**Kick-off: hand-guided deck cart robot**

Small factories and warehouses move crates by hand truck because fixed conveyors and large driverless trucks don't pay for them. We will sell them, from our catalogue, a low powered cart with a flat deck and a push handle. A worker guides it by the handle once, and it then repeats the route alone. We plan 150 a year.

**Load**
- 250 kg, as 600 x 400 mm crates, with the load's centre up to 200 mm above the deck.
- The grip takes 400 N, forward or down, in its middle.

**Size**
- Deck no higher than 350 mm. Grip between 850 and 1,050 mm above the floor.
- Passes a door 700 mm wide in the clear. No longer than 1,050 mm over everything.
- Below 90 kg empty.

**Duty**
- At least 1 m/s alone, for an eight-hour shift on one charge.
- Ramps of 2.5%, door sills of 8 mm and floors 4 mm out of flat under the cart, all at full load.

**Surroundings and safety**
- Indoors, on dry concrete. A drink spilt on the deck must not reach the electrics.
- ISO 3691-4 applies. The cart must detect a person lying on the floor (test body 200 mm high) whichever way it travels, and stop without tipping or shedding its load.

**Use and service**
- Customers will hang scanners, tablets and baskets on the handle, and should not have to drill for them.
- Fuses and the battery's connection must be reachable with the load aboard.

**Money**
- The catalogue price should be about 25,000 euros. Tooling for the whole product may cost 15,000 euros at most.

Processes and suppliers are open.

## Design

Lengths are in mm, x runs rearward from the drive axle, and heights are from the floor.

## What 320 kg asks of the floor contact

I estimate the empty cart at 70 kg, so it rolls at 320 kg, or 3,140 N. I set the stopping ramp at 1.5 m/s², which takes 480 N of grip and stops the cart from 1.2 m/s in 1.2²/(2 x 1.5) = 0.48 m. At a friction of 0.45 the driven wheels must carry 480/0.45 = 1,070 N, a third of the gross weight. That settles the running gear.

| Choice | Options at the brief's limits | Result |
|---|---|---|
| Wheel support | Rigid wheels and casters | A 4 mm bump can leave a driven wheel hanging |
| | Sprung driven wheels | Springs set for 1,070 N would lift the empty cart, which weighs 690 N |
| | Linked rockers | Wheel load follows the payload: chosen |
| Reading the push | Force sensors in the handle | More parts and wiring in a handle that takes 400 N |
| | Motor current, through gears that can be driven backward | Uses what the drives already have: chosen for price |
| Detection | One scanner at the front | Blind when reversing |
| | Two 270° scanners at opposite corners | Cover all sides: chosen |
| Skin | Moulded covers | Large moulds would use up the tooling budget |
| | Folded sheet | No tools of its own: chosen |
| Handle | Welded tube | Customers must drill or clamp |
| | Slotted profile | Slot nuts fit at any height: chosen |

## Linked rockers

On each side a bogie joins the driven wheel (x 0) to the front caster (x -315) and pivots at x -180. A rear arm pivots at x 180, carries the rear caster at x 315, and presses its nose on the bogie at x -62. The rear load therefore also weighs on the driven wheel.

With the casters trailing in forward travel, the driven wheels get 0.37 of the front pivots' load and 0.32 of the rear pivots'. With the drives' own weight that is about 35% of the gross, or 550 N a wheel. In reverse the factors become 0.48 and 0.25, so a load far back costs grip.

The arms are 8 mm S355. A caster load of 1,150 N at a lever of 72 gives 83 N m at the caster pad's heel, where the bogie arm is 35 deep: 83,000/(8 x 35²/6) = 51 MPa. Polyurethane buffers, 100 N/mm, sit between frame and bogie and between the two arms. They are squeezed 0.5 when fitted, so no air gap is left at rest.

## Drive torque

Rolling drag, taken as 2% of the weight, is 63 N; a 2.5% ramp adds 78 N, and 0.4 m/s² adds 128 N. The wheels are 170 across.

- Steady on the ramp: 141 N x 0.085/2 = 6.0 N m a wheel. Speeding up there: 11.4 N m.
- Driven wheel at an 8 mm sill: 550 N x 0.036 = 20 N m.
- Motor through 20:1 at 94%: 12 N m rated and 36 peak. The drives hold this to 7 and 30, and the gearbox is rated 40.
- Speed: 135 rpm gives 1.2 m/s with the motor at 2,700 rpm.
- Brake: 1.3 x 20 = 26 N m, against 3.3 N m to hold on the ramp.

Two 6204 bearings in a turned housing carry the wheel, so the payload bypasses the gearbox. The outer one takes 550 x 34.5/20 = 950 N. Two keys drive the hub. Counted as 1.5, they press it with 3,000 N/(1.5 x 18 x 2.5) = 44 MPa at the peak.

## A slot between body and deck

The scanners need a clear view below the load. The body ends at 190, the slot is 45 high and the deck's edge 80, which puts the deck at 315. The beams leave at 196 and dip 1° toward the ends, so ahead of the cart and behind it they stay below the 200 of a lying person.

Four steel tubes, 25 x 2, carry the deck across the slot. Braking a full load bends each with 94 N x 122 mm, which is 15 MPa. The deck is 2 mm steel on folded ribs, and stringers pass a load on its middle to the ribs over the tubes. With the load's centre at x 150, the rear rib sees 980 N x 150 mm at two points, about 160 MPa without the deck's help.

## Handle

The posts are 30 x 30 profile. A push of 400 N, 622 above the foot rail's axis, gives each post 124 N m and about 60 MPa. A corner bracket alone could slip along the slots, so a 4 mm knee plate joins each post to its foot rail with screws that push across them.

## Materials and processes at 150 a year

| Pieces | Material | Process, and what it asks |
|---|---|---|
| Tray, bulkheads, side rails | S235, 3 mm | Laser, press brake; tabs and slots locate the welds |
| Rocker arms, seats, pads, bridges | S355, 8 mm | Laser from plate; flat outlines |
| Deck, ribs, stringers, stop strip | S235, 2 mm | Laser, press brake, weld |
| Panels, fascias, covers | 5052-H32, 1.5 mm | Laser, press brake; notches at folded corners |
| Housings, hubs | 6061-T6 | Turned; all bearing seats from one end |
| Axles, pivot pins | C45 | Turned; axles and hubs also need keyways |
| Handle | 6063-T6 | Sawn, drilled, tapped |
| Treads; lenses | Rubber; PC | Moulded; the lens has 1° of draft |
| Lamp boards, controller | FR4 | Soldered boards |

The skin has about 1.1 m² of sheet. In steel it would weigh some 9 kg more, too much while the mass is only an estimate.

## Bought parts and leads

Motors, gearboxes, casters, scanners, safety relay, computer and the 25.6 V, 30 Ah battery are bought. Power for drives and converters runs along the right wall, and most signals along the left. Plugs on the bought units are keyed and coded, so that harmful swaps within a lead's reach don't fit. Motor leads have slack for the rockers. The deck's single lead is coiled, so the stop buttons stay live with the deck set aside.

## Assembly and service

Weld and coat the frame. Pin in the rear arms from below, then the bogies, on which the arms' noses rest. Slide on the wheels. Fit the bench-tested electronics, the battery and harness, then panels, covers, deck and handle. The left fascia goes on last, because the deck's and the handle's leads are plugged in behind it.

Two screws open a rear hatch to fuses and battery plug. Changing the battery itself means unloading the cart and unbolting deck and lid.

## Check against the brief

- **250 kg:** met by calculation: about 160 MPa in the rear rib, against the 235 of S235, and 51 in the bogie arm, or about 200 when a sill knocks its caster at 0.8 m/s, against the 355 of S355.
- **Crates 600 x 400:** met, with the long side lengthwise; 715 is free between stop strip and posts, and 426 between the deck's screw heads.
- **Load centre 200 up:** met, to 235, if it lies between x -115 and 150. At the front limit, braking moves the resultant on the frame to about x -145, inside the pivots at -180. At the rear limit, a stop in reverse moves the load's resultant on the floor to 150 + 550 x 1.5/9.81 = 234, inside the rear casters' contact at 285. A full crate flush with the front edge would have its centre at x -125, just outside. A steel strip on the deck, 12 high, therefore stops crates 10 short of the edge, which puts that centre at x -115. It also catches sliding crates.
- **Grip, 400 N:** forward met for strength, about 60 MPa in the posts against a yield of 170. Down, to be tested: one M8 screw holds each arm to its post, and the load pries it with 200 N x 150/15 = 2,000 N. An empty cart can't use the full push: with its front casters against a sill it tips forward from about 690 N x 320/952 = 230 N. A notice on the upper cross rail, in front of the grip, warns of that, and tells the worker to draw the cart back and take a run. It doesn't remove the hazard, which stays open: ballast up to the 90 kg limit only raises it to 883 x 320/952 = 297 N, so a support ahead of the front casters must be worked out, 400 x 952/690 = 552 ahead of the axle or, with that ballast, 431, or the buyer asked whether the empty cart may have this limit.
- **Deck 350, grip 850 to 1,050:** met, 315 and 952.
- **Door 700, length 1,050:** met, 606 over screw heads and 946 from stop button to grip.
- **90 kg:** 70 estimated; to be weighed.
- **1 m/s:** met, 1.2.
- **Eight hours:** missed at full load without pauses. 768 Wh/90 W = 8.5 h; the mean of 90 W is to be tested. But drag takes 63 W at 1 m/s and the electronics about 60 W, so the pack must hold well over 123 W x 8 h = 984 Wh. The present one fills its bay lengthwise, so the room for it is to be checked.
- **Ramp 2.5%:** met, 6.0 of 7 N m.
- **Sill 8:** missed from rest. The front casters need about 850 N, and the wheels grip with 495 N at a friction of 0.45; about 3 mm is the limit. Rolling at 0.3 m/s the cart brings 14 J against the 9 J that lift them; to be tested. Stuck when alone, the cart is to back off 0.3 m, if the field behind it is clear, and take a run; at 0.4 m/s² it reaches 0.3 m/s in 0.3²/(2 x 0.4) = 0.11 m. While guided, it leaves the run to the worker behind it. The buyer has yet to say whether crossing with a run is enough; if not, the front casters must grow.
- **Floor 4 out of flat:** to be tested. I expect a driven wheel to keep about 490 N with 5 mm under a rear caster. Empty, one caster may come clear.
- **ISO 3691-4:** to be tested ahead and behind, where the beam stays under 200. Missed beside the cart: there each beam rises toward the far end, to about 209, so a person lying there can be overlooked in a turn. The beams must be set level, which leaves 4 at the sides too, and slot floor and scanners must come down by what pitch and floor take beyond that. Whether this fits is to be checked: at full travel the wheels come within 6 of the frame above them. Stopping down the ramp also asks a friction of (480 + 78)/1,100 = 0.51 at the wheels, and of 0.18 between crates and deck. That the coated deck gives this isn't shown; stacked crates must be tried on it. At 0.45 the wheels slide and the stop takes 320 x 1.2²/(2 x (495 - 78)) = 0.55 m; stop fields that allow 0.6 m would be used up at a friction of 0.42. In reverse, with all the load on the rear pivots, the wheels carry only about 0.25 x 2,900 + 100 = 825 N. I therefore set the fields to allow 1.2 m of braking each way. With 230 J to stop, that lasts down to a friction of (230/1.2 + 78)/825 = 0.33; measured stops must confirm it.
- **Spilt drink:** missed at the ends, to be tested in the middle. The gasket rings only the middle bay, with the battery and the drives; switchgear and computer lie under the plain ends of the lid, whose screw slots are longer than the heads are wide. Both ends need a gasket with ledges to press on, and the slots sealing washers, thin enough to keep the screw heads out of the beams. Foam rings close the gaps round the scanners, over their plugs.
- **Accessories without drilling:** met by the open slots.
- **Fuses and battery plug under load:** met by the hatch, which opens 170 x 46 in the rear panel.
- **Price and tooling:** not costed. Folded skin, sawn profile and push sensing by motor current serve them; only lenses and treads need moulds. Parts and labour at 150 a year must be priced against the 25,000 euros, and those moulds against the 15,000, before release.
- **Guided once, then alone:** not shown; how light a push the motor current can tell from drag, and how closely a route is repeated, are to be tested.

Not yet in the model that follows:

- **Holds up release:** scanner height and tilt, gaskets and ledges at the lid's ends, sealing washers, battery, a remedy for the empty cart's tipping, the run-up at sills.

design.py (build123d, millimetres) builds the pieces and their assembly, and ends with product, the parts list, where each made piece names the folder of its shop programs. Its other words: bodies: what moves as one, the first standing still; joins: how the copies of a body hold; joints: a tree, each at 0 in the pose drawn; stops: copies that meet at the end of a range; couples: gears, screws, belts and cables; rolls: how it runs on the floor; cables: drawn only; order: each copy with the way it comes from, and how far; show: about six seconds of the product at work; along: threaded on before the wire is fixed; bends: pressed aside as the other moves; carries: the load of its use; yearly: how many are made in a year; spec: the ratings, loads, sizes and flows of such a product; drives: what moves each axis; tools: tool points with their payload; unit: two parts of one bought reducer or screw. Part 1 of 4:

FILE: design.py
"""Hand-guided deck cart robot for 250 kg: two driven wheels and four casters on linked rockers, a lidar slot and a push handle.

The front is at -x, the left side at -y. Frame and skin pieces have their origin on the floor under their mounting face.
"""
import math
from collections import defaultdict
from functools import cache
from itertools import combinations

from build123d import *


# ---------------------------------------------------------------- sizes

# Body
LENGTH, WIDTH = 850, 600
DECK_Z, FASCIA_H = 315, 80
BODY_Z, SKIRT_Z, BELLY_Z = 190, 70, 35
SKIN, SHEET, FRAME, PLATE = 1.5, 2, 3, 8  # sheet thicknesses; each bends at an inside radius of one thickness
HEM, RELIEF, SEAM = 15, 4, 1  # return flanges, corner notches, gap between covers
EDGE_BREAK = 0.3  # chamfer on the cut edges of skin, underframe and rocker arms that a hand meets; cut but not drawn
FRAME_Z = BODY_Z - SKIN
ARCH_W, ARCH_Z = 190, 105
SIDE_SCREW_X, SIDE_SCREW_Z = (-352, -320, -198, 198, 320, 352), 149
END_SCREW_Y, END_SCREW_Z = 118, (90, 120)
COVER_Y, COVER_SLOT, COVER_PLAY = 200, 9, 3.5  # the middle cover lifts off between the pillars; slots and play take up the weldment's scatter
COVER_SCREW_X, COVER_SCREW_Y = (-150, 150), 265  # on the side rails
COVER_END_X, COVER_END_Y, COVER_LEDGE = 411, (150, 250), 22  # on the end panels, for the middle and the side covers
TAG_L, TAG_H, TAG_T, TAG_X, TAG_Z, TAG_EDGE = 86, 58, 1, 194, 105, 6
HATCH, HATCH_WAY, HATCH_Z, HATCH_PITCH = (208, 56), (170, 46), 105, 188  # in the rear panel, before the fuses and the battery's plug
SPEAKER_SCREWS = ((-148, 126), (-203, 103), (-211, 82))

# Deck
SEAM_X, FASCIA_SCREW_Z = 338, 292
FASCIA_SCREW_X, WRAP_SCREW_X = (-322, 0, 322), 355
FASCIA_SCREW_Y, WRAP_PLAY = 150, 0.3  # the end fascia goes round the deck with play
DECK_EDGE, RIB_W, RIB_H, STRINGER_Y = 37, 50, 30, 70
PILLAR_X, PILLAR_Y = 250, 220
PILLAR_D, PILLAR_WALL, PILLAR_Z = 25, 2, 140
PLUG_LIP, PLUG_L, PLUG_D = 3, 16, 20.5
TRUNK_D, TRUNK_WALL, TRUNK_CLIP_Z = 5, 1.5, (196, 240)  # the deck's one lead is clipped to the outside of the rear left pillar
COIL_D, COIL_PITCH, COIL_TURNS, COIL_Z = 36, 8, 7, 260  # it is coiled under the deck
TRUNK_X = PILLAR_X + PILLAR_D / 2 + TRUNK_WALL + TRUNK_D / 2
RIB_Z = DECK_Z - 2 * SHEET
STOP_Y, STOP_Z, BUTTON_HOLE = 238, 275, 22.3  # IEC 60947-5-1 panel hole
STOP_ROOM_D = 36  # for the stop button's nut
STOP_STRIP, CRATE_STOP = (500, 12), 10  # it keeps crates this far behind the front edge, and so a full crate's centre at x -115

# Frame
TRAY_Y, LEDGE, GASKET_GAP, FOAM = 168, 20, 3, 5
GASKET_Z, GASKET_W, GASKET_R = FRAME_Z - GASKET_GAP, 13, 3
BULKHEAD_X = PILLAR_X - PILLAR_D / 2 - FRAME
GASKET = (2 * (BULKHEAD_X + LEDGE - 1), 2 * (TRAY_Y - FRAME + LEDGE - 1))
EAR, EAR_REACH, EAR_X, EAR_Y = 20, 24.5, 120, 96  # ears on the ledges carry the standoffs that set the gasket's squeeze
TRAY_EARS, BULKHEAD_EARS = [(i * EAR_X, j * (TRAY_Y - FRAME + EAR_REACH)) for i in (-1, 1) for j in (-1, 1)], [(EAR_REACH, j * EAR_Y) for j in (-1, 1)]
RAIL_Y = PILLAR_Y + PILLAR_D / 2
RAIL_X, RAIL_FOOT_Z, RAIL_LIP_Z, WHEEL_WAY, CASTER_WAY_Z = 368, 55, 138, 160, 98
TAB_W, TAB_L, TAB_PLAY, TAB_Z = 20, 2.5, 0.4, (75, 130)
MOTOR_WAY, MOTOR_WAY_Z, KEEL_W = 76, 135, 16
TUNNEL_X, TUNNEL_Z, TUNNEL_TAB_Y = 47, 138, 100
END_TRAY_Y, END_TRAY_Z, END_TRAY_TOP, END_TAB_Z = 104, 72, 130, 100
END_TRAY_X = BULKHEAD_X + FRAME
SHELF_Z = END_TRAY_Z + SHEET
WAY_D, WAY_Z, LANE_Y, MID_WAY_Y, SIDE_WAY_X = 32, 154, 144, 40, 165  # grommets
LANE_CLIP_X = (-35, 80)
PLUG_WAY_W, PLUG_WAY_END = 50, 12  # the motors' plugs stand up through the tunnel
VENT, VENT_Y, VENT_Z, VENT_R = (76, 40), 46, 106, 10  # air passes from end to end
RAIL_WINDOWS = ((-72, 114, 32, 72), (72, 114, 32, 72), (-318, 134, 70, 28))  # lightening: x, z, length, height
END_TRAY_GAP, EAR_EDGE = 7, 10

# Suspension. On each side the bogie links drive wheel and front caster; the rear arm carries the rear caster, and its nose presses on the bogie.
PIVOT_X = 180  # ahead of and behind the axle
BOGIE_SWING, REAR_SWING, REAR_SQUAT = 3, 2, 1.5  # degrees; a buffer is squeezed 7 at most
ARM_Y, ARM_TOP, ARM_BELLY, ARM_NOTCH_Z = 190, 135, 58, 150
ARM_MID = ARM_Y + PLATE / 2
ARM_NOSE, ARM_KNEE_X = 35, 238  # past the caster's axis; where an arm has its full depth, clear of the swivelling wheels
ARM_BACK, ARM_WAIST_X, ARM_HOLE, ARM_HOLE_D = 120, -70, (-115, 4), 32  # the bogie's top under the link; where it deepens for the drive; lightening
REAR_TOP, REAR_CREST, REAR_BRIDGE_X, REAR_HOLES, REAR_HOLE_D = 140, 175, (-20, 25, 50), ((115, 38), (228, 14)), 34  # the rear arm bridges the drive
PIN_D, PIN_PLAY, PIN_HEAD_D, PIN_HEAD_T, PIN_TAIL = 16, 0.05, 22, 3, 4.5
CLIP_D, CLIP_T, CLIP_OUT, CLIP_PLAY = 12, 1.3, 23, 0.7  # DIN 6799
BUSH_D, BUSH_L, BUSH_FLANGE_D, BUSH_FLANGE_T, BOSS_PLAY = 22, 20, 28, 3, 0.5  # ISO 2795
BOSS_D, BOSS_SEAT_D = 34, 30
BOSS_Y = TRAY_Y + BOSS_PLAY + BUSH_FLANGE_T
BOSS_L = RAIL_Y - BOSS_PLAY - BUSH_FLANGE_T - BOSS_Y
BOSS_SEAT_L = ARM_Y + PLATE - BOSS_Y
BUFFER_D, BUFFER_H, BUFFER_STUD, BUFFER_SQUEEZE, BUFFER_PAD_D, BUFFER_TAB = 40, 20, 10, 0.5, 46, 20  # they bear at rest, with no air
NOSE_X, LINK_X = -280, -62  # one buffer lies between frame and bogie, the other between rear arm and bogie
LINK_SEAT, LINK_SLOT_X, STUD_WAY_D = (68, 44), 14, 12
BRIDGE_Z = ARM_TOP + PLATE + BUFFER_H - BUFFER_SQUEEZE
LINK_Z = ARM_BACK + PLATE + BUFFER_H - BUFFER_SQUEEZE
BRIDGE_TAB = 14

# Casters
CASTER_X, CASTER_Y, CASTER_TRAIL = 315, 175, 30
CASTER_H, CASTER_D, CASTER_W, CASTER_PITCH = 100, 75, 22, 25
CASTER_PLATE, CASTER_HOLES, CASTER_T = (80, 100), (60, 80), 4
PAD_L, PAD_TAB = 84, 30

# Drive
WHEEL_D, HUB_D, WHEEL_W, WHEEL_FACE_Y, TREAD_R = 170, 144, 45, 290, 4
AXLE_Z = WHEEL_D / 2
HUB_POCKET_D, HUB_WEB, HUB_GROOVE_W, HUB_GROOVE_DEPTH, HUB_GROOVE_Z = 124, 24, 4, 1.5, (10, 31)
AXLE_D, BEARING_D, BEARING_W, INNER_RING_D = 20, 47, 14, 28.6  # bearing 6204: seats 20 k6 and 47 H7
AXLE_SEAT_D, HUB_BORE = AXLE_D + 0.01, AXLE_D + 0.04  # the hub slides off by hand
COLLAR_D, COLLAR_L, AXLE_Y, SPACER_L, OUTER_SPACER_BORE = 28, 30, 196, 6, 41
WASHER_D, WASHER_T, WASHER_GAP = 32, 5, 0.5
BEARING_Y = (AXLE_Y + COLLAR_L, AXLE_Y + COLLAR_L + BEARING_W + SPACER_L)
AXLE_L = WHEEL_FACE_Y - WASHER_T - WASHER_GAP - AXLE_Y
KEY_W, KEY_L, KEY_SEAT = 6, 18, 3.5  # two DIN 6885 B 6 x 6: at 30 N m, and counted as 1.5 keys, they press the hub with 44 MPa
KEYWAY_Z = BEARING_Y[1] + BEARING_W + SPACER_L - AXLE_Y  # the keys lie between spacer and end washer
HUB_KEYWAY = 12.8
SHAFT_D, SHAFT_KEY_W, SHAFT_KEYWAY, SHAFT_BORE_L, SHAFT_KEYWAY_L = 14, 5, 9.3, 27, 21  # DIN 6885 A 5 x 5
SHAFT_BORE_D = SHAFT_D + 0.1  # takes up the run-out between gearbox and wheel bearings
PILOT_D, FACE_PCD, MOTOR_SIZE = 50, 70, 60  # servo flange 60
HOUSING_D, HOUSING_L, FLANGE_D, FLANGE_T, FLANGE_PCD, SPIGOT_L, HOUSING_BORE = 58, 66, 98, 10, 82, 4, 41
SEAT_Z = BEARING_Y[0] - ARM_Y - PLATE
CIRCLIP_Z, CIRCLIP_D, CIRCLIP_T, CIRCLIP_GROOVE = SEAT_Z + 2 * BEARING_W + SPACER_L, 49.5, 1.75, 1.85  # DIN 472 47
GEARBOX_L, STATOR_L, BRAKE_L, ENCODER_L, MOTOR_FLANGE_T, RATIO = 80, 54, 27, 19, 7, 20
MOTOR_Y = ARM_Y - GEARBOX_L
LEAD_IN = 0.5

# Lamps
LAMP_L, LAMP_H, LAMP_R, LAMP_Z, LAMP_X, LAMP_Y = 88, 22, 2, 120, 364, 222
LAMP_PITCH, LAMP_STANDOFF, LENS_WALL, LENS_PLAY, LENS_FLANGE = 102, 8, 2, 0.4, (111, 30)
PCB, BOARD_HOLE, LAMP_BOARD, LAMP_SOCKETS = 1.6, 3.2, (110, 26), {"feed": 0, "link": 20}

# Handle: slot-8 profile 30 x 30
PROFILE, PROFILE_R, CORE_D, CORNER_HOLE_D, CORNER_HOLE_AT = 30, 2, 6.8, 3.5, 11.6
SLOT_W, SLOT_LIP, SLOT_ROOM, SLOT_SIDE, SLOT_DEPTH, SLOT_FLOOR = 8.2, 2.2, 16.5, 5.2, 9, 8.9
POST_X, POST_Y, POST_L, FOOT_L, LOWER_RAIL_Z, ARM_L = 315, 255, 652, 345, 445, 135
GRIP_X, GRIP_Z = POST_X + PROFILE + ARM_L, DECK_Z + POST_L - PROFILE / 2
CROSS_L, GRIP_L = 2 * POST_Y - PROFILE, 2 * POST_Y + PROFILE
FOOT_X = POST_X - PROFILE / 2
FOOT_SCREW_X, FOOT_BORE_D, KEY_HOLE_D, END_THREAD = (0, 125, PILLAR_X), 11, 7, 22
GUSSET, GUSSET_W, GUSSET_T, GUSSET_HOLE = 40, 28, 4.5, 22
KNEE_T, KNEE_SCREWS, KNEE_EDGE = 4, ((0, 5), (0, 80), (-30, 0), (-105, 0)), 12  # plates on the inner faces of post and foot rail, about their axes' crossing
CAP_T, CAP_PIN_D, BLOCK_X, BLOCK = 3, 7.3, 440, (36, 20, 8)  # the block under the left arm is the hold-to-run switch
GRIP_LEAD_IN, GRIP_WAY_D, GRIP_WAY_X = 5.5, 16, POST_X + 6  # its lead lies in the slots, and its plug passes a hole in the deck under the post
ARM_STRIP_L, POST_STRIP_L, STRIP_END = 80, 585, 10
NOTICE = (280, 26)  # on the upper cross rail

# Electrics
BATTERY, BATTERY_X, BATTERY_LIP, STRAP_W, STUD_PITCH, STUD_Y, STRAP_Y = (170, 220, 125), 141, 20, 60, 36, 123, 132  # nuts and strap lie inside the cable lanes
BATTERY_STEP = 20  # at its rear top edge, for the plugs
BATTERY_Z, BATTERY_PAD_T, BATTERY_PAD_GAP = BELLY_Z + FRAME + SHEET, 6, 4
PANEL, PANEL_X, PANEL_STANDOFF, PANEL_HOLES = (180, 314), -140, 12, (160, 300)
PANEL_Z = BELLY_Z + PANEL_STANDOFF
DRIVE, DRIVE_X, DRIVE_Y, DRIVE_PITCH = (76, 118, 34), -92, 76, 126
CONVERTER, CONVERTER_X, CONVERTER_Y, CONVERTER_PITCH = (64, 56, 24), -185, 108, 72
CONTROLLER, CONTROLLER_X, CONTROLLER_HOLES, CONTROLLER_STANDOFF = (84, 130), -184, (74, 120), 10
CONTROLLER_SOCKETS = {"front left lamps": (-30, -42), "computer": (-30, -20), "5 V": (0, -54), "front right lamps": (-30, 42),
                      "rear left lamps": (30, -42), "speaker": (30, -26), "inertial unit": (30, -4), "CAN": (30, 20), "rear right lamps": (30, 42)}
SHELF_X, COMPUTER, COMPUTER_HOLES = 310, (110, 116, 45), (80, 130)
DIN_L, DIN_PITCH, DIN_STOP_W, MODULE_L, MODULE_H, ROW_X = 200, 186, 5, 90, 47, 34
RELAY_W, FUSES_W, CONTACTOR_W = 45 + 17.5, 70, 35  # the relay with its output module; DIN 43880 widths
FUSE, BLADE, BLADE_PITCH = (19, 5, 12), (5.2, 0.65, 6.5), 9.3  # blade fuses ISO 8820-3 type C
FUSE_IN, FUSE_PLAY, FUSE_GRIP, FUSE_Y, FUSE_Z, FUSE_CONTACT = 4, 0.4, 0.04, (0, -23), (36, 28, 20, 12), (7, 3, 8)
FUSE_AMPS = (40, 30, 15, 5, 5, 5, 2)  # the heavy ones sit next to the battery's plug
IMU, IMU_PITCH, RESISTOR, RESISTOR_X, RESISTOR_Z, RESISTOR_PITCH = (30, 20, 12), 40, (50, 30, 18), 125, 112, 60
CAMERA, CAMERA_Z, CAMERA_PITCH, CAMERA_WINDOW, CAMERA_FOOT_X, CAMERA_FOOT_PITCH = (25, 90, 25), 150, 45, (84, 20), 378, 36
CAMERA_BACK = LENGTH / 2 - SKIN - SEAM - CAMERA[0]
SPEAKER, SPEAKER_X, SPEAKER_Y, SPEAKER_Z, SPEAKER_PITCH, SPEAKER_HOLE = (44, 44, 16), -136, 269, 107, 34, 32
ANTENNA_X, ANTENNA_Y, ANTENNA_HOLE = -SHELF_X, -12, 12.5
CONTROL_Y = {"brake release": -105, "reset": -64, "mode": -30, "main switch": 9, "charge socket": 55}
JUNCTION, JUNCTION_AT, JUNCTION_PITCH = (90, 24, 20), (155, -180), 102  # under the deck, behind the left fascia
DECK_LEAD_Z, EDGE_CLIP_L = 270, 10
# Each lidar is turned to its corner: its blind quarter holds the body and all pillars, and it sees along one end and one side
LIDAR_X, LIDAR_Y, LIDAR_TURN, LIDAR_RIM_Z = 340, 250, 45, 213
LIDAR, LIDAR_HOOD_D, LIDAR_H, LIDAR_PITCH, LIDAR_SCAN = (60, 60, 41), 58, 86, 40, 62
# The beam leaves just over the slot's floor and dips toward the robot's end: 1 m out it is 177 high, under the 200 of a lying person (ISO 3691-4)
SCAN_Z, LIDAR_DIP = 196, 1
LIDAR_Z = SCAN_Z - LIDAR_SCAN
LIDAR_SHELF, LIDAR_SCREW_Z, LIDAR_SCREW_PITCH, LIDAR_SLOT, DOWEL_D, DOWEL_L = 36, 111, 40, 7, 4, 6  # the bracket tilts about its dowel, 3 degrees each way
LIDAR_SCREW_X = [LIDAR_X + s * LIDAR_SCREW_PITCH / 2 for s in (-1, 1)]
LIDAR_NOTCH_X, DOWEL_HOLE = LIDAR_X - 44, DOWEL_D + 0.03
LIDAR_RING_D = 80  # foam under the side cover
SIGNAL, POWER, PLUG_IN, PLUG_OUT, CODE_RIB = (11, 8), (18, 12), 6, 8, 1  # keyed plugs
# Each socket has two of six code ribs, and only a plug with those two grooves goes in. Circuits within one lead's reach differ in code, unless they may be swapped.
PLUG_CODES = {code: (size, ribs) for codes, size in (("ABCDEFGHJKLMNP", SIGNAL), ("VWXYZ", POWER)) for code, ribs in zip(codes, combinations(range(6), 2))}

CARTON, CARTON_AT, CARTON_WALL = (540, 280, 470), (-73, -5), 4

# Standard holes and heads
CLEAR = {3: 3.4, 4: 4.5, 5: 5.5, 6: 6.6, 8: 9}  # ISO 273 medium
LOOSE = {4: 5, 5: 6, 6: 7, 8: 10}  # for holes that meet across bends and welds
PITCH = {3: 0.5, 4: 0.7, 5: 0.8, 6: 1, 8: 1.25, 12: 1, 22: 1}
CLINCH = {3: (4.2, 6.3, 1.5), 4: (5.4, 7.9, 2), 5: (6.4, 8.7, 2), 6: (8.7, 11, 4)}  # hole, body, height
STANDOFF_D = {3: 4.2, 4: 7.1}
HEX_KEY = {3: 2, 4: 2.5, 5: 3, 6: 4, 8: 5}
SUNK_HEAD_D = 13.4  # ISO 10642 M6

UP, DOWN, FRONT, REAR, LEFT, RIGHT = (0, 0, 1), (0, 0, -1), (-1, 0, 0), (1, 0, 0), (0, -1, 0), (0, 1, 0)
BOTH = (-1, 1)
STANDING, HANGING = (Align.CENTER, Align.CENTER, Align.MIN), (Align.CENTER, Align.CENTER, Align.MAX)
TURNS = (Rot(0, 0, 0), Rot(0, 0, 180))  # left then right, rear then front
FLIP = Rot(180, 0, 0)
LINK_REACH = PIVOT_X - LINK_X + BUFFER_D / 2
STOP_BRIDGE_Z = AXLE_Z + (LINK_Z + PLATE - AXLE_Z) * math.cos(math.radians(REAR_SWING)) + LINK_REACH * math.sin(math.radians(REAR_SWING))


# ---------------------------------------------------------------- features

def at(x, y, z, way=UP, along=None):
    """A place whose z axis points that way."""
    return Location(Plane((x, y, z), x_dir=along or (RIGHT if way[0] else REAR), z_dir=way))


def grid(dx, dy, x=0, y=0):
    return [(x + i * dx / 2, y + j * dy / 2) for i in BOTH for j in BOTH]


def circle_of_four(pcd, start):
    return [(pcd / 2 * math.cos(math.radians(start + 90 * k)), pcd / 2 * math.sin(math.radians(start + 90 * k))) for k in range(4)]


def rounded(corners):
    """A sketch through the corners (u, v) or (u, v, radius)."""
    with BuildSketch() as shape:
        with BuildLine():
            Polyline(*[c[:2] for c in corners], close=True)
        make_face()
        for u, v, radius in (c for c in corners if len(c) > 2):
            fillet(shape.vertices().sort_by_distance((u, v, 0))[0], radius)
    return shape.sketch


def fold(plane, path, t, start, end):
    """Adds sheet of thickness t to the left of a square path, with its bends, from start to end along the plane's normal."""
    ways = [(Vector(b) - Vector(a)).normalized() for a, b in zip(path, path[1:])]
    lefts = [Vector(-w.Y, w.X) * t for w in ways]
    shifts = [lefts[0], *(a + b for a, b in zip(lefts, lefts[1:])), lefts[-1]]
    turns = [0, *(a.cross(b).Z for a, b in zip(ways, ways[1:])), 0]
    near = [(*p, 2 * t if k > 0 else t) if k else p for p, k in zip(path, turns)]
    far = [(p[0] + s.X, p[1] + s.Y, t if k > 0 else 2 * t)[:3 if k else 2] for p, s, k in zip(path, shifts, turns)]
    extrude(plane.offset(start) * rounded(near + far[::-1]), end - start, dir=plane.z_dir)


def turn(profile):
    """Adds the solid of a profile (radius, z) or (radius, z, fillet) about the z axis."""
    revolve(Plane.XZ * rounded(profile), Axis.Z)


def block(xs, ys, zs, mode=Mode.ADD):
    with Locations(tuple(sum(span) / 2 for span in (xs, ys, zs))):
        Box(*(abs(b - a) for a, b in (xs, ys, zs)), mode=mode)


def holes(places, d, depth):
    """Holes that go in against each place's z axis."""
    with Locations(*places):
        Cylinder(d / 2, depth, align=HANGING, mode=Mode.SUBTRACT)


def windows(places, length, width, depth, radius=0):
    with BuildSketch() as window:
        RectangleRounded(length, width, radius) if radius else Rectangle(length, width)
    for place in places:
        extrude(place * window.sketch, -depth, mode=Mode.SUBTRACT)


def ears(spots):
    with BuildSketch(Plane.XY.offset(GASKET_Z)) as tabs:
        with Locations(*spots):
            RectangleRounded(EAR, EAR, 4)
    extrude(tabs.sketch, -FRAME)
    holes([(x, y, GASKET_Z) for x, y in spots], STANDOFF_D[4], FRAME)


def lamp_window(centre):
    windows([centre], LAMP_L, LAMP_H, SKIN, LAMP_R)
    holes([centre * Pos(s * LAMP_PITCH / 2, 0) for s in BOTH], STANDOFF_D[3], SKIN)


def keyed(size, grow=0):
    """The section of a plug: one corner is cut off, so that it goes in one way only."""
    a, b = size[0] / 2 + grow, size[1] / 2 + grow
    return rounded([(-a, -b), (a, -b), (a, b - 2.5), (a - 2.5, b), (-a, b)])


def code_ribs(code, grow=0):
    (length, width), ribs = PLUG_CODES[code]
    with BuildSketch() as marks:
        with Locations(*[((k % 3 - 1) * length / 4 - 1, BOTH[k // 3] * width / 2) for k in ribs]):
            Rectangle(CODE_RIB + grow, 2 * CODE_RIB + grow)
    return marks.sketch


def sockets(table):
    for place, code in table.values():
        extrude(place * (keyed(PLUG_CODES[code][0]) - code_ribs(code)), -PLUG_IN, mode=Mode.SUBTRACT)


# ---------------------------------------------------------------- frame

@cache
def make_tray():
    lip_y, lip_z = TRAY_Y - FRAME + LEDGE, GASKET_Z - FRAME
    wall = lambda x, z: [at(x, s * TRAY_Y, z, (0, s, 0)) for s in BOTH]
    with BuildPart() as tray:
        fold(Plane.YZ, [(-lip_y, lip_z), (-TRAY_Y, lip_z), (-TRAY_Y, BELLY_Z), (TRAY_Y, BELLY_Z), (TRAY_Y, lip_z), (lip_y, lip_z)], FRAME, -BULKHEAD_X, BULKHEAD_X)
        with Locations(*[(0, s * (TRAY_Y - FRAME / 2), z) for s in BOTH for z in TAB_Z]):
            Box(2 * (BULKHEAD_X + TAB_L), FRAME, TAB_W)
        ears(TRAY_EARS)
        windows(wall(0, 0), MOTOR_WAY, 2 * MOTOR_WAY_Z, TRAY_Y - KEEL_W / 2, 12)  # the drives come in from below
        holes(wall(-PIVOT_X, AXLE_Z) + wall(PIVOT_X, AXLE_Z), PIN_D, FRAME)
        holes(wall(-SIDE_WAY_X, WAY_Z), WAY_D, FRAME)
        windows(wall(LINK_X, STOP_BRIDGE_Z + PLATE / 2), BRIDGE_TAB + TAB_PLAY, PLATE + TAB_PLAY, FRAME)
        floor = BELLY_Z + FRAME
        windows([Pos(x, y, floor) for x, y in grid(2 * TUNNEL_X - SHEET, 2 * TUNNEL_TAB_Y)], FRAME, TAB_W + TAB_PLAY, FRAME)
        holes([(x, y, floor) for x, y in grid(*PANEL_HOLES, PANEL_X)], STANDOFF_D[4], FRAME)
        holes([(x, y, floor) for x, y in grid(STUD_PITCH, 2 * STUD_Y, BATTERY_X)], 6, FRAME)
    return tray.part


@cache
def make_motor_tunnel():
    floor, half = BELLY_Z + FRAME, TRAY_Y - FRAME - TAB_PLAY
    with BuildPart() as tunnel:
        fold(Plane.XZ, [(TUNNEL_X, floor), (TUNNEL_X, TUNNEL_Z), (-TUNNEL_X, TUNNEL_Z), (-TUNNEL_X, floor)], SHEET, -half, half)
        chamfer(tunnel.edges().filter_by(Axis.X).group_by(Axis.Z)[0], RELIEF)
        with Locations(*[(x, y, floor) for x, y in grid(2 * TUNNEL_X - SHEET, 2 * TUNNEL_TAB_Y)]):
            Box(SHEET, TAB_W, TAB_L, align=HANGING)
        windows([Pos(0, s * (MOTOR_Y / 2 + 1), TUNNEL_Z) for s in BOTH], PLUG_WAY_W, MOTOR_Y + 2 - 2 * PLUG_WAY_END, SHEET, 5)
        holes([(s * IMU_PITCH / 2, 0, TUNNEL_Z) for s in BOTH], CLINCH[3][0], SHEET)
    return tunnel.part


@cache
def make_bulkhead():
    ledge_y, step_y, shoulder_z = ARM_Y + 10, TRAY_Y + RELIEF, GASKET_Z - 3 * FRAME
    face = lambda y, z: at(FRAME, y, z, REAR)
    with BuildPart() as bulkhead:
        fold(Plane.XZ, [(LEDGE, GASKET_Z), (0, GASKET_Z), (0, shoulder_z)], FRAME, -ledge_y, ledge_y)
        block((0, FRAME), (-RAIL_Y, RAIL_Y), (RAIL_FOOT_Z, shoulder_z))
        block((0, FRAME), (-step_y, step_y), (BELLY_Z, RAIL_FOOT_Z))
        with Locations(*[(FRAME / 2, 0, z) for z in TAB_Z]):
            Box(FRAME, 2 * (RAIL_Y + TAB_L), TAB_W)
        ears(BULKHEAD_EARS)
        windows([face(s * ARM_MID, 0) for s in BOTH], PLATE + 12, 2 * ARM_NOTCH_Z, FRAME, 6)
        windows([face(s * (TRAY_Y - FRAME / 2), z) for s in BOTH for z in TAB_Z], FRAME + TAB_PLAY, TAB_W + TAB_PLAY, FRAME)
        windows([face(s * (END_TRAY_Y - SHEET / 2), END_TAB_Z) for s in BOTH], FRAME, TAB_W + TAB_PLAY, FRAME)
        holes([face(s * y, WAY_Z) for s in BOTH for y in (MID_WAY_Y, LANE_Y)], WAY_D, FRAME)
        windows([face(s * VENT_Y, VENT_Z) for s in BOTH], *VENT, FRAME, VENT_R)
    return bulkhead.part


@cache
def make_side_rail():
    """One piece serves both sides, so the slots and ways stand at both ends."""
    lip = RAIL_Y - WIDTH / 2 + SKIN
    web = lambda x, z: at(x, -FRAME, z, LEFT)
    with BuildPart() as rail:
        fold(Plane.YZ, [(0, RAIL_FOOT_Z), (0, FRAME_Z), (lip, FRAME_Z), (lip, RAIL_LIP_Z)], FRAME, -RAIL_X, RAIL_X)
        windows([web(s * RAIL_X, 0) for s in BOTH], 2 * (RAIL_X - END_TRAY_X - RELIEF), 2 * CASTER_WAY_Z, FRAME, FRAME)  # the casters swing below
        windows([web(0, 0)], MOTOR_WAY, 2 * MOTOR_WAY_Z, FRAME, 30)
        windows([Pos(0, lip, FRAME_Z)], WHEEL_WAY, 8 * FRAME, FRAME_Z - RAIL_LIP_Z, FRAME)  # the wheel comes off through the lip
        windows([web(s * (BULKHEAD_X + FRAME / 2), z) for s in BOTH for z in TAB_Z], FRAME + TAB_PLAY, TAB_W + TAB_PLAY, FRAME)
        windows([web(s * x, z + PLATE / 2) for s in BOTH for x, z in ((NOSE_X, BRIDGE_Z), (LINK_X, STOP_BRIDGE_Z))], BRIDGE_TAB + TAB_PLAY, PLATE + TAB_PLAY, FRAME)
        for x, z, length, height in RAIL_WINDOWS:
            windows([web(x, z)], length, height, FRAME, VENT_R)
        windows([web(RAIL_X, FRAME_Z)], 2 * (RAIL_X - LIDAR_NOTCH_X), 2 * (FRAME_Z - LIDAR_Z + FRAME), FRAME, RELIEF)  # the lidar stands across the web
        block((LIDAR_NOTCH_X, RAIL_X), (lip, 0), (FRAME_Z - 2 * FRAME - RELIEF, FRAME_Z), Mode.SUBTRACT)
        holes([web(s * PIVOT_X, AXLE_Z) for s in BOTH], PIN_D, FRAME)
        holes([web(s * SIDE_WAY_X, WAY_Z) for s in BOTH], WAY_D, FRAME)
        holes([web(x, LIDAR_SCREW_Z) for x in LIDAR_SCREW_X] + [web(RESISTOR_X + s * RESISTOR_PITCH / 2, RESISTOR_Z) for s in BOTH], CLINCH[4][0], FRAME)
        holes([web(LIDAR_X, LIDAR_SCREW_Z)], DOWEL_D - 0.03, FRAME)
        holes([at(x, lip, SIDE_SCREW_Z, LEFT) for x in SIDE_SCREW_X], CLINCH[5][0], FRAME)
        holes([(x, RAIL_Y - COVER_SCREW_Y, FRAME_Z) for x in COVER_SCREW_X], CLINCH[4][0], FRAME)
    return rail.part


@cache
def make_end_tray():
    """Carries the switchgear at the rear, computer and camera at the front."""
    end = LENGTH / 2 - SKIN - END_TRAY_X
    run, ear_y, ear_z = end - END_TRAY_GAP, END_SCREW_Y + EAR_EDGE, END_SCREW_Z[0] - EAR_EDGE
    shelf = SHELF_X - END_TRAY_X
    with BuildPart() as tray:
        fold(Plane.YZ, [(-END_TRAY_Y, END_TRAY_TOP), (-END_TRAY_Y, END_TRAY_Z), (END_TRAY_Y, END_TRAY_Z), (END_TRAY_Y, END_TRAY_TOP)], SHEET, 0, run)
        fold(Plane.XY, [(run, END_TRAY_Y - SHEET), (end, END_TRAY_Y - SHEET), (end, ear_y)], SHEET, ear_z, END_TRAY_TOP)
        fold(Plane.XY, [(end, -ear_y), (end, SHEET - END_TRAY_Y), (run, SHEET - END_TRAY_Y)], SHEET, ear_z, END_TRAY_TOP)
        with Locations(*[(-TAB_L / 2, s * (END_TRAY_Y - SHEET / 2), END_TAB_Z) for s in BOTH]):
            Box(TAB_L, SHEET, TAB_W)
        holes([at(end, s * END_SCREW_Y, z, REAR) for s in BOTH for z in END_SCREW_Z], CLINCH[5][0], SHEET)
        spots = grid(*COMPUTER_HOLES, shelf) + [(x, s * pitch / 2) for s in BOTH for x, pitch in ((shelf, DIN_PITCH), (CAMERA_FOOT_X - END_TRAY_X, CAMERA_FOOT_PITCH))]
        holes([(x, y, SHELF_Z) for x, y in spots], CLINCH[4][0], SHEET)
    return tray.part


@cache
def make_stop_bridge():
    """Ends the rear arm's travel, and holds it when the robot is lifted. The hole clears the buffer's stud."""
    span = RAIL_Y - TRAY_Y
    with BuildPart() as bridge:
        with BuildSketch():
            with Locations((0, TRAY_Y + span / 2 - ARM_MID)):
                Rectangle(BUFFER_D, span)
                Rectangle(BRIDGE_TAB, span + 2 * TAB_L)
        extrude(amount=PLATE)
        holes([(0, 0, PLATE)], STUD_WAY_D, PLATE)
    return bridge.part


@cache
def make_nose_bridge():
    """Carries the front buffer across the corner of bulkhead and side rail, clear of the pillar."""
    r, wall, rail, tab, inner = BUFFER_D / 2, -END_TRAY_X - NOSE_X, RAIL_Y - ARM_MID, BRIDGE_TAB / 2, PILLAR_Y - PILLAR_D / 2 - 2 * RELIEF - ARM_MID
    heel = -NOSE_X - PILLAR_X - PILLAR_D / 2 - 6
    with BuildPart() as bridge:
        extrude(rounded([(-r, -r, r - 2), (wall, -r), (wall, inner), (heel, inner, RELIEF), (heel, rail), (tab, rail), (tab, rail + TAB_L), (-tab, rail + TAB_L), (-tab, rail), (-r, rail)]), PLATE, dir=UP)
        holes([(0, 0, PLATE)], 8, PLATE)
    return bridge.part


@cache
def make_pillar():
    with BuildPart() as pillar:
        with BuildSketch():
            Circle(PILLAR_D / 2)
            Circle(PILLAR_D / 2 - PILLAR_WALL, mode=Mode.SUBTRACT)
        extrude(amount=RIB_Z - PLUG_LIP - PILLAR_Z)
    return pillar.part


@cache
def make_pillar_plug():
    r, lip = PLUG_D / 2, PILLAR_D / 2
    with BuildPart() as plug:
        turn([(4, 0), (lip, 0), (lip, -PLUG_LIP), (r, -PLUG_LIP), (r, LEAD_IN - PLUG_L), (r - LEAD_IN, -PLUG_L), (4, -PLUG_L)])
    return plug.part


@cache
def make_tube_cap():
    r = PILLAR_D / 2 - PILLAR_WALL + 0.02
    with BuildPart() as cap:
        turn([(0, -CAP_T), (PILLAR_D / 2, -CAP_T, 1), (PILLAR_D / 2, 0), (r, 0), (r, 10), (r - 1, 12), (r - 2, 12), (r - 2, 0), (0, 0)])
    return cap.part


# ---------------------------------------------------------------- suspension

def caster_end(s, top):
    """An arm's outline at the front or rear caster, from its top round to its belly. A tab enters the pad, and a heel butts against the pad's edge."""
    seat, tip, heel = CASTER_H + PLATE, CASTER_X + ARM_NOSE, CASTER_X - (PAD_L + TAB_PLAY) / 2
    far, near, low = CASTER_X + PAD_TAB / 2, CASTER_X - PAD_TAB / 2, CASTER_H + 1
    corners = [(tip - 25, top, 20), (tip, seat + 12, 4), (tip, seat), (far, seat), (far, low), (near, low), (near, seat), (heel, seat), (heel, CASTER_H), (ARM_KNEE_X, ARM_BELLY, 30)]
    return [(s * x, z - AXLE_Z, *radius) for x, z, *radius in corners]


@cache
def make_bogie_arm():
    """Lies flat, with the wheel's axis at the origin and y upward."""
    top, back, belly = (z - AXLE_Z for z in (ARM_TOP, ARM_BACK, ARM_BELLY))
    with BuildPart() as arm:
        with BuildSketch():
            add(rounded([(top, top, 45), (-20, top, 20), (LINK_X + BUFFER_PAD_D / 2 + 3, back, 4), (-PIVOT_X - 20, back, 40), (-ARM_KNEE_X, top, 40), *caster_end(-1, ARM_TOP),
                         (ARM_WAIST_X, belly, 20), (-30, -top, 40), (top, -top, 45)]))
            with Locations((NOSE_X, top), (LINK_X, back)):  # tabs that locate the buffer pads
                Rectangle(BUFFER_TAB, 2 * (PLATE - 1))
        extrude(amount=PLATE, dir=UP)
        holes([(0, 0, PLATE)], PILOT_D, PLATE)
        holes([(-PIVOT_X, 0, PLATE)], BOSS_SEAT_D + TAB_PLAY, PLATE)
        holes([(*ARM_HOLE, PLATE)], ARM_HOLE_D, PLATE)
        holes([(x, y, PLATE) for x, y in circle_of_four(FLANGE_PCD, 0)], 8, PLATE)
        holes([(x, y, PLATE) for x, y in circle_of_four(FACE_PCD, 45)], CLEAR[5], PLATE)
    return arm.part


@cache
def make_rear_arm():
    """Lies like the bogie arm, in the same plane."""
    top, crest, seat, belly = (z - AXLE_Z for z in (REAR_TOP, REAR_CREST, LINK_Z, ARM_BELLY))
    tip, (rise, throat, fall) = LINK_X + LINK_SLOT_X, REAR_BRIDGE_X
    with BuildPart() as arm:
        extrude(rounded([(tip, seat), (tip, seat + PLATE), (LINK_X + BUFFER_D / 2 + RELIEF, seat + PLATE, 6), (rise, crest, 10), (fall, crest, 60), (PIVOT_X + 10, top, 60), *caster_end(1, REAR_TOP),
                         (PIVOT_X - 25, belly, 40), (throat, seat, 30)]), PLATE, dir=UP)
        holes([(PIVOT_X, 0, PLATE)], BOSS_SEAT_D + TAB_PLAY, PLATE)
        holes([(x, y, PLATE) for x, y in REAR_HOLES], REAR_HOLE_D, PLATE)
    return arm.part


@cache
def make_link_seat():
    """Straddles the rear arm's nose, and carries the buffer that presses on the bogie."""
    (length, width), front = LINK_SEAT, -BUFFER_D / 2
    with BuildPart() as seat:
        with BuildSketch():
            with Locations((front + length / 2, 0)):
                RectangleRounded(length, width, 8)
            with Locations((LINK_SLOT_X, 0)):
                Rectangle(length, PLATE + TAB_PLAY, align=(Align.MIN, Align.CENTER), mode=Mode.SUBTRACT)
        extrude(amount=PLATE)
        holes([(0, 0, PLATE)], 8, PLATE)
    return seat.part


@cache
def make_caster_pad():
    """The same on bogie and rear arm."""
    with BuildPart() as pad:
        with BuildSketch():
            RectangleRounded(PAD_L, CASTER_PLATE[1], 8)
            with Locations((0, ARM_MID - CASTER_Y)):
                Rectangle(PAD_TAB + TAB_PLAY, PLATE + TAB_PLAY, mode=Mode.SUBTRACT)
        extrude(amount=PLATE)
        holes([(x, y, PLATE) for x, y in grid(*CASTER_HOLES)], 8, PLATE)
    return pad.part


@cache
def make_buffer_pad():
    """Lies on top of the bogie arm, plug welded to its tab, and meets the buffer's whole face."""
    with BuildPart() as pad:
        with BuildSketch():
            Circle(BUFFER_PAD_D / 2)
            Rectangle(BUFFER_TAB + TAB_PLAY, PLATE + TAB_PLAY, mode=Mode.SUBTRACT)
        extrude(amount=PLATE)
    return pad.part


@cache
def make_pivot_boss():
    bore, seat, r, c = BUSH_D / 2, BOSS_SEAT_D / 2, BOSS_D / 2, LEAD_IN
    with BuildPart() as boss:
        turn([(bore + c, 0), (seat - c, 0), (seat, c), (seat, BOSS_SEAT_L), (r, BOSS_SEAT_L), (r, BOSS_L - c), (r - c, BOSS_L), (bore + c, BOSS_L), (bore, BOSS_L - c), (bore, c)])
    return boss.part


PIN_GROOVE = RAIL_Y + FRAME - (TRAY_Y - FRAME) + CLIP_PLAY
PIN_L = PIN_GROOVE + PIN_TAIL


@cache
def make_pivot_pin():
    r, head, groove, c = (PIN_D - PIN_PLAY) / 2, PIN_HEAD_D / 2, PIN_GROOVE + CLIP_T + 0.05, 2 * LEAD_IN
    with BuildPart() as pin:
        turn([(0, PIN_HEAD_T), (head - LEAD_IN, PIN_HEAD_T), (head, PIN_HEAD_T - LEAD_IN), (head, 0), (r, 0), (r, -PIN_GROOVE), (CLIP_D / 2, -PIN_GROOVE),
              (CLIP_D / 2, -groove), (r, -groove), (r, c - PIN_L), (r - c, -PIN_L), (0, -PIN_L)])
    return pin.part


@cache
def make_bush():
    with BuildPart() as bush:
        turn([(PIN_D / 2, BUSH_FLANGE_T), (BUSH_FLANGE_D / 2, BUSH_FLANGE_T), (BUSH_FLANGE_D / 2, 0), (BUSH_D / 2 + 0.02, 0),
              (BUSH_D / 2 + 0.02, BUSH_FLANGE_T - BUSH_L), (PIN_D / 2, BUSH_FLANGE_T - BUSH_L)])
    return bush.part


@cache
def make_buffer():
    with BuildPart() as buffer:
        Cylinder(BUFFER_D / 2, BUFFER_H, align=STANDING)
        Cylinder(4, BUFFER_STUD, align=HANGING)
    return buffer.part


@cache
def make_caster_plate():
    with BuildPart() as plate:
        with BuildSketch():
            RectangleRounded(*CASTER_PLATE, 8)
        extrude(amount=-CASTER_T)
        turn([(0, 0), (29, 0), (29, -10, 2), (6, -10), (6, -14.1 - CASTER_T), (10, -14.1 - CASTER_T), (10, -17 - CASTER_T), (0, -17 - CASTER_T)])  # upper race and king pin
        holes(grid(*CASTER_HOLES), CLEAR[8], CASTER_T)
    return plate.part


@cache
def make_caster_fork():
    axle, half = CASTER_D / 2 - CASTER_H, CASTER_PITCH + CASTER_T
    with BuildPart() as fork:
        fold(Plane.YZ, [(half, axle - 12), (half, -14), (-half, -14), (-half, axle - 12)], CASTER_T, -29, CASTER_TRAIL + 12)
        extrude(Plane.XZ * rounded([(-29, -14), (-29, -22), (CASTER_TRAIL - 4, axle - 12, 10), (CASTER_TRAIL + 12, axle - 12, 9), (CASTER_TRAIL + 12, -14)]), half, both=True, mode=Mode.INTERSECT)
        turn([(0, -10.05), (28, -10.05, 1.5), (28, -15), (0, -15)])  # lower race
        holes([(0, 0, 0)], 12.1, 20)
        with Locations(at(CASTER_TRAIL, 0, axle, RIGHT)):
            Cylinder(4, 2 * half)
            with Locations(*[(0, 0, k * CASTER_PITCH) for k in (-1, 0, 1)]):
                Cylinder(6, CASTER_PITCH - CASTER_W - 1.1)
        with BuildSketch(*[Plane(at(CASTER_TRAIL, s * half, axle, (0, s, 0))) for s in BOTH]):
            RegularPolygon(6.5, 6, major_radius=False)
        extrude(amount=4)
    return fork.part


@cache
def make_caster_wheel():
    r, w, hub = CASTER_D / 2, CASTER_W / 2, CASTER_W / 2 + 0.5
    with BuildPart() as wheel:
        turn([(4.04, hub), (10, hub), (10, 7), (26, 7), (28, w), (r, w, 4), (r, -w, 4), (28, -w), (26, -7), (10, -7), (10, -hub), (4.04, -hub)])
    return wheel.part


# ---------------------------------------------------------------- wheel drive, with z outward along the axle

@cache
def make_hub():
    r, bore, pocket, recess, c = HUB_D / 2, HUB_BORE / 2, HUB_POCKET_D / 2, WASHER_D / 2 + 0.1, LEAD_IN
    with BuildPart() as hub:
        turn([(recess, 0), (r, 0), (r, -WHEEL_W), (pocket + c, -WHEEL_W), (pocket, c - WHEEL_W), (pocket, -HUB_WEB, 0.8), (bore + c, -HUB_WEB), (bore, c - HUB_WEB), (bore, -WASHER_T), (recess, -WASHER_T)])
        with BuildSketch(Plane.XZ):  # grooves that key the tread
            with Locations(*[(r, -z - HUB_GROOVE_W / 2) for z in HUB_GROOVE_Z]):
                Rectangle(2 * HUB_GROOVE_DEPTH, HUB_GROOVE_W)
        revolve(axis=Axis.Z, mode=Mode.SUBTRACT)
        block((-HUB_KEYWAY, HUB_KEYWAY), (-KEY_W / 2, KEY_W / 2), (-HUB_WEB, 0), Mode.SUBTRACT)
    return hub.part


@cache
def make_tread():
    with BuildPart() as tread:
        turn([(HUB_D / 2, 0), (WHEEL_D / 2, 0, TREAD_R), (WHEEL_D / 2, -WHEEL_W, TREAD_R), (HUB_D / 2, -WHEEL_W)])
        with BuildSketch(Plane.XZ):
            with Locations(*[(HUB_D / 2, -z - HUB_GROOVE_W / 2) for z in HUB_GROOVE_Z]):
                Rectangle(2 * HUB_GROOVE_DEPTH, HUB_GROOVE_W)
        revolve(axis=Axis.Z)
    return tread.part


@cache
def make_end_washer():
    hole, head = CLEAR[6] / 2, SUNK_HEAD_D / 2
    with BuildPart() as washer:
        turn([(head, 0), (WASHER_D / 2, 0), (WASHER_D / 2, LEAD_IN - WASHER_T), (WASHER_D / 2 - LEAD_IN, -WASHER_T), (hole, -WASHER_T), (hole, hole - head)])
    return washer.part


AXLE_THREAD, AXLE_CORE = 15, 19  # M6 in the axle's end
KEY_SEATS = [side * at(AXLE_D / 2 - KEY_SEAT, 0, KEYWAY_Z, REAR, UP) for side in TURNS]
CHIP_HOLE_D = 6  # the inner keyway runs out into a cross hole


@cache
def make_axle():
    r, collar, bore, c = AXLE_SEAT_D / 2, COLLAR_D / 2, SHAFT_BORE_D / 2, LEAD_IN
    with BuildPart() as axle:
        turn([(0, SHAFT_BORE_L), (bore, SHAFT_BORE_L), (bore, c), (bore + c, 0), (collar - c, 0), (collar, c), (collar, COLLAR_L), (r, COLLAR_L), (r, AXLE_L - c), (r - c, AXLE_L), (0, AXLE_L)])
        holes([(0, 0, AXLE_L)], 6, AXLE_THREAD)
        holes([(0, 0, AXLE_L)], 5, AXLE_CORE)
        block((0, SHAFT_KEYWAY), (-SHAFT_KEY_W / 2, SHAFT_KEY_W / 2), (0, SHAFT_KEYWAY_L), Mode.SUBTRACT)
        holes([at(collar, 0, SHAFT_KEYWAY_L + 2, REAR)], CHIP_HOLE_D, collar)
        with BuildSketch(*[Plane(seat) for seat in KEY_SEATS]):  # open at the axle's end
            SlotCenterPoint((KEY_L, 0), (0, 0), KEY_W)
        extrude(amount=KEY_W, mode=Mode.SUBTRACT)
    return axle.part


@cache
def make_key():
    with BuildPart() as key:
        block((0, KEY_L), (-KEY_W / 2, KEY_W / 2), (0, KEY_W))
    return key.part


@cache
def make_housing():
    r, flange, pilot, seat, bore, c = HOUSING_D / 2, FLANGE_D / 2, PILOT_D / 2 - 0.015, BEARING_D / 2, HOUSING_BORE / 2, LEAD_IN
    with BuildPart() as housing:
        turn([(bore, -SPIGOT_L), (pilot - c, -SPIGOT_L), (pilot, c - SPIGOT_L), (pilot, 0), (flange, 0), (flange, FLANGE_T - c), (flange - c, FLANGE_T), (r, FLANGE_T, 0.8),
              (r, HOUSING_L - c), (r - c, HOUSING_L), (seat + c, HOUSING_L), (seat, HOUSING_L - c), (seat, SEAT_Z), (bore, SEAT_Z)])
        holes([(0, 0, CIRCLIP_Z + CIRCLIP_GROOVE)], CIRCLIP_D, CIRCLIP_GROOVE)
        holes([(x, y, FLANGE_T) for x, y in circle_of_four(FLANGE_PCD, 0)], CLEAR[8], FLANGE_T)
        holes([(x, y, FLANGE_T) for x, y in circle_of_four(FACE_PCD, 45)], CLEAR[5], FLANGE_T)
    return housing.part


def ring(outside, bore, length, edge=0):
    with BuildPart() as piece:
        Cylinder(outside / 2, length, align=STANDING)
        Hole(bore / 2)
        if edge:
            chamfer(piece.edges().filter_by(GeomType.CIRCLE), edge)
    return piece.part


INNER_SPACER, OUTER_SPACER = (COLLAR_D - 1, AXLE_D + 0.2, SPACER_L), (BEARING_D - 0.2, OUTER_SPACER_BORE, SPACER_L)
SPACER_EDGE = 0.3


@cache
def make_inner_spacer():
    return ring(*INNER_SPACER, SPACER_EDGE)


@cache
def make_outer_spacer():
    return ring(*OUTER_SPACER, SPACER_EDGE)


@cache
def make_inner_ring():
    return ring(INNER_RING_D, AXLE_D, BEARING_W, 0.3)


@cache
def make_outer_ring():
    return ring(BEARING_D, INNER_RING_D + 0.1, BEARING_W, 0.3)


@cache
def make_circlip():
    with BuildPart() as clip:
        with BuildSketch():
            Circle(CIRCLIP_D / 2)
            with Locations((1, 0)):
                Circle(21.4, mode=Mode.SUBTRACT)
            with Locations(*[(20.6, s * 7) for s in BOTH]):
                Circle(2.9)
                Circle(1.25, mode=Mode.SUBTRACT)
            with Locations((22, 0)):
                Rectangle(10, 9, mode=Mode.SUBTRACT)
        extrude(amount=CIRCLIP_T)
    return clip.part

@cache
def make_gearbox_case():
    with BuildPart() as case:
        for z, size, length in ((0, MOTOR_SIZE + 2, 12), (20 - GEARBOX_L, MOTOR_SIZE, 20)):
            with BuildSketch(Plane.XY.offset(z)):
                RectangleRounded(size, size, 5)
            extrude(amount=-length)
        Cylinder(MOTOR_SIZE / 2 - 0.5, GEARBOX_L, align=HANGING)
        Cylinder(PILOT_D / 2 - 0.01, 3, align=STANDING)
        holes([(0, 0, 3)], 20.1, GEARBOX_L)
        holes([(0, 0, -20)], 46, 38)  # ring gear
        holes([at(0, 0, -GEARBOX_L, DOWN)], 30.1, 22)
        holes([at(0, 0, -GEARBOX_L, DOWN)], PILOT_D, 3.5)
        holes(circle_of_four(FACE_PCD, 45), 5, 12)
        holes([at(x, y, -GEARBOX_L, DOWN) for x, y in circle_of_four(FACE_PCD, 45)], 5, 12)
    return case.part


@cache
def make_gearbox_output():
    """Second-stage carrier with its keyed shaft."""
    with BuildPart() as output:
        turn([(0, 32), (SHAFT_D / 2 - LEAD_IN, 32), (SHAFT_D / 2, 32 - LEAD_IN), (SHAFT_D / 2, 3), (10, 3), (10, -20.05), (22.5, -20.05), (22.5, -45), (0, -45)])
        block((0, SHAFT_KEYWAY - 0.3), (-SHAFT_KEY_W / 2, SHAFT_KEY_W / 2), (7, 26.5))
    return output.part


@cache
def make_gearbox_input():
    """Sun wheel and first stage, with the hub that takes the motor's keyed shaft."""
    with BuildPart() as sun:
        turn([(0, -45.05), (21, -45.05), (21, -57.95), (15, -57.95), (15, 4 - GEARBOX_L), (0, 4 - GEARBOX_L)])
        holes([at(0, 0, 4 - GEARBOX_L, DOWN)], SHAFT_D + 0.02, 26.5)
        block((0, SHAFT_KEYWAY), (-SHAFT_KEY_W / 2, SHAFT_KEY_W / 2), (4 - GEARBOX_L, 26 - GEARBOX_L), Mode.SUBTRACT)
    return sun.part


SOCKET_H = 16
SOCKET_TOP = MOTOR_SIZE / 2 + SOCKET_H
STATOR_SOCKETS = {"motor": (at(0, SOCKET_TOP, -25, RIGHT), "W")}
BRAKE_SOCKETS = {"brake": (at(0, SOCKET_TOP, -14, RIGHT), "N")}
ENCODER_CODES = {"left": "G", "right": "J"}  # the two leads reach each other's sockets, so motors and drives are ordered with different coding inserts
ENCODER_SOCKETS = {side: {"encoder": (at(0, SOCKET_TOP, -9, RIGHT), code)} for side, code in ENCODER_CODES.items()}


def motor_section(length, table):
    """A length of the motor's body, with flutes for the key and a socket on top."""
    with BuildSketch() as section:
        Rectangle(MOTOR_SIZE, MOTOR_SIZE)
        with Locations(*circle_of_four(FACE_PCD + 8, 45)):
            Circle(9, mode=Mode.SUBTRACT)
    extrude(section.sketch, -length)
    for place, code in table.values():
        extrude(place * keyed(PLUG_CODES[code][0], 2), -SOCKET_H - 1)
    sockets(table)


@cache
def make_stator():
    with BuildPart() as stator:
        motor_section(STATOR_L, STATOR_SOCKETS)
        with BuildSketch():
            RectangleRounded(MOTOR_SIZE, MOTOR_SIZE, 5)
        extrude(amount=-MOTOR_FLANGE_T)
        Cylinder(PILOT_D / 2 - 0.01, 3, align=STANDING)
        holes([(0, 0, 3)], SHAFT_D + 0.1, STATOR_L + 3)
        holes([(0, 0, -10)], 31, 36)  # air gap
        holes(circle_of_four(FACE_PCD, 45), CLEAR[5], MOTOR_FLANGE_T)
    return stator.part


@cache
def make_rotor():
    r, back = SHAFT_D / 2, -STATOR_L - BRAKE_L
    with BuildPart() as rotor:
        turn([(0, 30), (r - LEAD_IN, 30), (r, 30 - LEAD_IN), (r, -10.05), (15, -10.05), (15, -45.95), (r, -45.95), (r, -STATOR_L - 8), (21, -STATOR_L - 8), (21, -STATOR_L - 12),
              (4, -STATOR_L - 12), (4, back - 6), (17, back - 6), (17, back - 7), (0, back - 7)])  # shaft, magnets, brake disc, code disc
        block((0, SHAFT_KEYWAY - 0.3), (-SHAFT_KEY_W / 2, SHAFT_KEY_W / 2), (6, 25))
    return rotor.part


@cache
def make_brake():
    with BuildPart() as brake:
        motor_section(BRAKE_L, BRAKE_SOCKETS)
        holes([(0, 0, 0)], SHAFT_D + 1, BRAKE_L)
        holes([(0, 0, -7.8)], 44, 4.4)
    return brake.part


@cache
def make_encoder(side):
    with BuildPart() as encoder:
        motor_section(ENCODER_L, ENCODER_SOCKETS[side])
        holes([(0, 0, 0)], 40, 12)
    return encoder.part


# ---------------------------------------------------------------- skin and deck

TAG_SCREWS = grid(TAG_L - 2 * TAG_EDGE, TAG_H - 2 * TAG_EDGE)


def side_panel():
    x, low = LENGTH / 2, SKIRT_Z + RELIEF
    fold(Plane.XY, [(-x, HEM), (-x, 0), (x, 0), (x, HEM)], SKIN, low, FRAME_Z)
    fold(Plane.YZ, [(0, low), (0, SKIRT_Z), (HEM, SKIRT_Z)], SKIN, RELIEF - x, x - RELIEF)
    windows([at(0, 0, 0, LEFT)], ARCH_W, 2 * ARCH_Z, HEM, 3)
    for s in BOTH:
        lamp_window(at(s * LAMP_X, 0, LAMP_Z, LEFT))
    holes([at(x, 0, SIDE_SCREW_Z, LEFT) for x in SIDE_SCREW_X], LOOSE[5], SKIN)


@cache
def make_left_panel():
    with BuildPart() as panel:
        side_panel()
        holes([at(TAG_X + x, 0, TAG_Z + z, LEFT) for x, z in TAG_SCREWS], CLINCH[3][0], SKIN)
        holes([at(x, 0, z, LEFT) for x, z in SPEAKER_SCREWS], CLEAR[3], SKIN)
    return panel.part


@cache
def make_right_panel():
    """Like the left one, without the plate and the speaker"""
    with BuildPart() as panel:
        side_panel()
    return panel.part


def end_panel():
    half = WIDTH / 2 - HEM - SEAM
    fold(Plane.XZ, [(-HEM, SKIRT_Z), (0, SKIRT_Z), (0, FRAME_Z), (-COVER_LEDGE, FRAME_Z)], SKIN, -half, half)
    for s in BOTH:
        lamp_window(at(0, s * LAMP_Y, LAMP_Z, REAR))
    holes([at(0, s * END_SCREW_Y, z, REAR) for s in BOTH for z in END_SCREW_Z], LOOSE[5], SKIN)
    holes([(COVER_END_X - LENGTH / 2, s * y, FRAME_Z) for s in BOTH for y in COVER_END_Y], CLINCH[4][0], SKIN)


@cache
def make_front_panel():
    with BuildPart() as panel:
        end_panel()
        windows([at(0, 0, CAMERA_Z, REAR)], *CAMERA_WINDOW, SKIN, 8)
    return panel.part


@cache
def make_rear_panel():
    with BuildPart() as panel:
        end_panel()
        holes([at(0, y, WAY_Z, REAR) for y in CONTROL_Y.values()], BUTTON_HOLE, SKIN)
        windows([at(0, 0, HATCH_Z, REAR)], *HATCH_WAY, SKIN, 6)
        holes([at(0, s * HATCH_PITCH / 2, HATCH_Z, REAR) for s in BOTH], CLINCH[4][0], SKIN)
    return panel.part


@cache
def make_hatch():
    """Two screws open it to the fuses and the battery's plug, with deck and load in place"""
    with BuildPart() as hatch:
        with BuildSketch():
            RectangleRounded(*HATCH, 6)
        extrude(amount=SKIN)
        holes([(s * HATCH_PITCH / 2, 0, SKIN) for s in BOTH], CLEAR[4], SKIN)
    return hatch.part


@cache
def make_rating_plate():
    with BuildPart() as plate:
        with BuildSketch():
            RectangleRounded(TAG_L, TAG_H, 2)
        extrude(amount=TAG_T)
        holes([(x, y, TAG_T) for x, y in TAG_SCREWS], CLEAR[3], TAG_T)
    return plate.part


def cover_slots(spots, angle):
    with Locations(*spots):
        SlotOverall(COVER_SLOT, LOOSE[4], rotation=angle, mode=Mode.SUBTRACT)


@cache
def make_slot_cover():
    """The lid over battery, drives, switchgear and computer. Each slot lies the way that its thread strays"""
    with BuildPart() as cover:
        with BuildSketch():
            RectangleRounded(LENGTH, 2 * COVER_Y, SEAM)
            cover_slots(TRAY_EARS, 90)
            cover_slots(grid(2 * (BULKHEAD_X + EAR_REACH), 2 * EAR_Y) + grid(2 * COVER_END_X, 2 * COVER_END_Y[0]), 0)
            with Locations((ANTENNA_X, ANTENNA_Y)):
                Circle(ANTENNA_HOLE / 2, mode=Mode.SUBTRACT)
        extrude(amount=SKIN)
    return cover.part
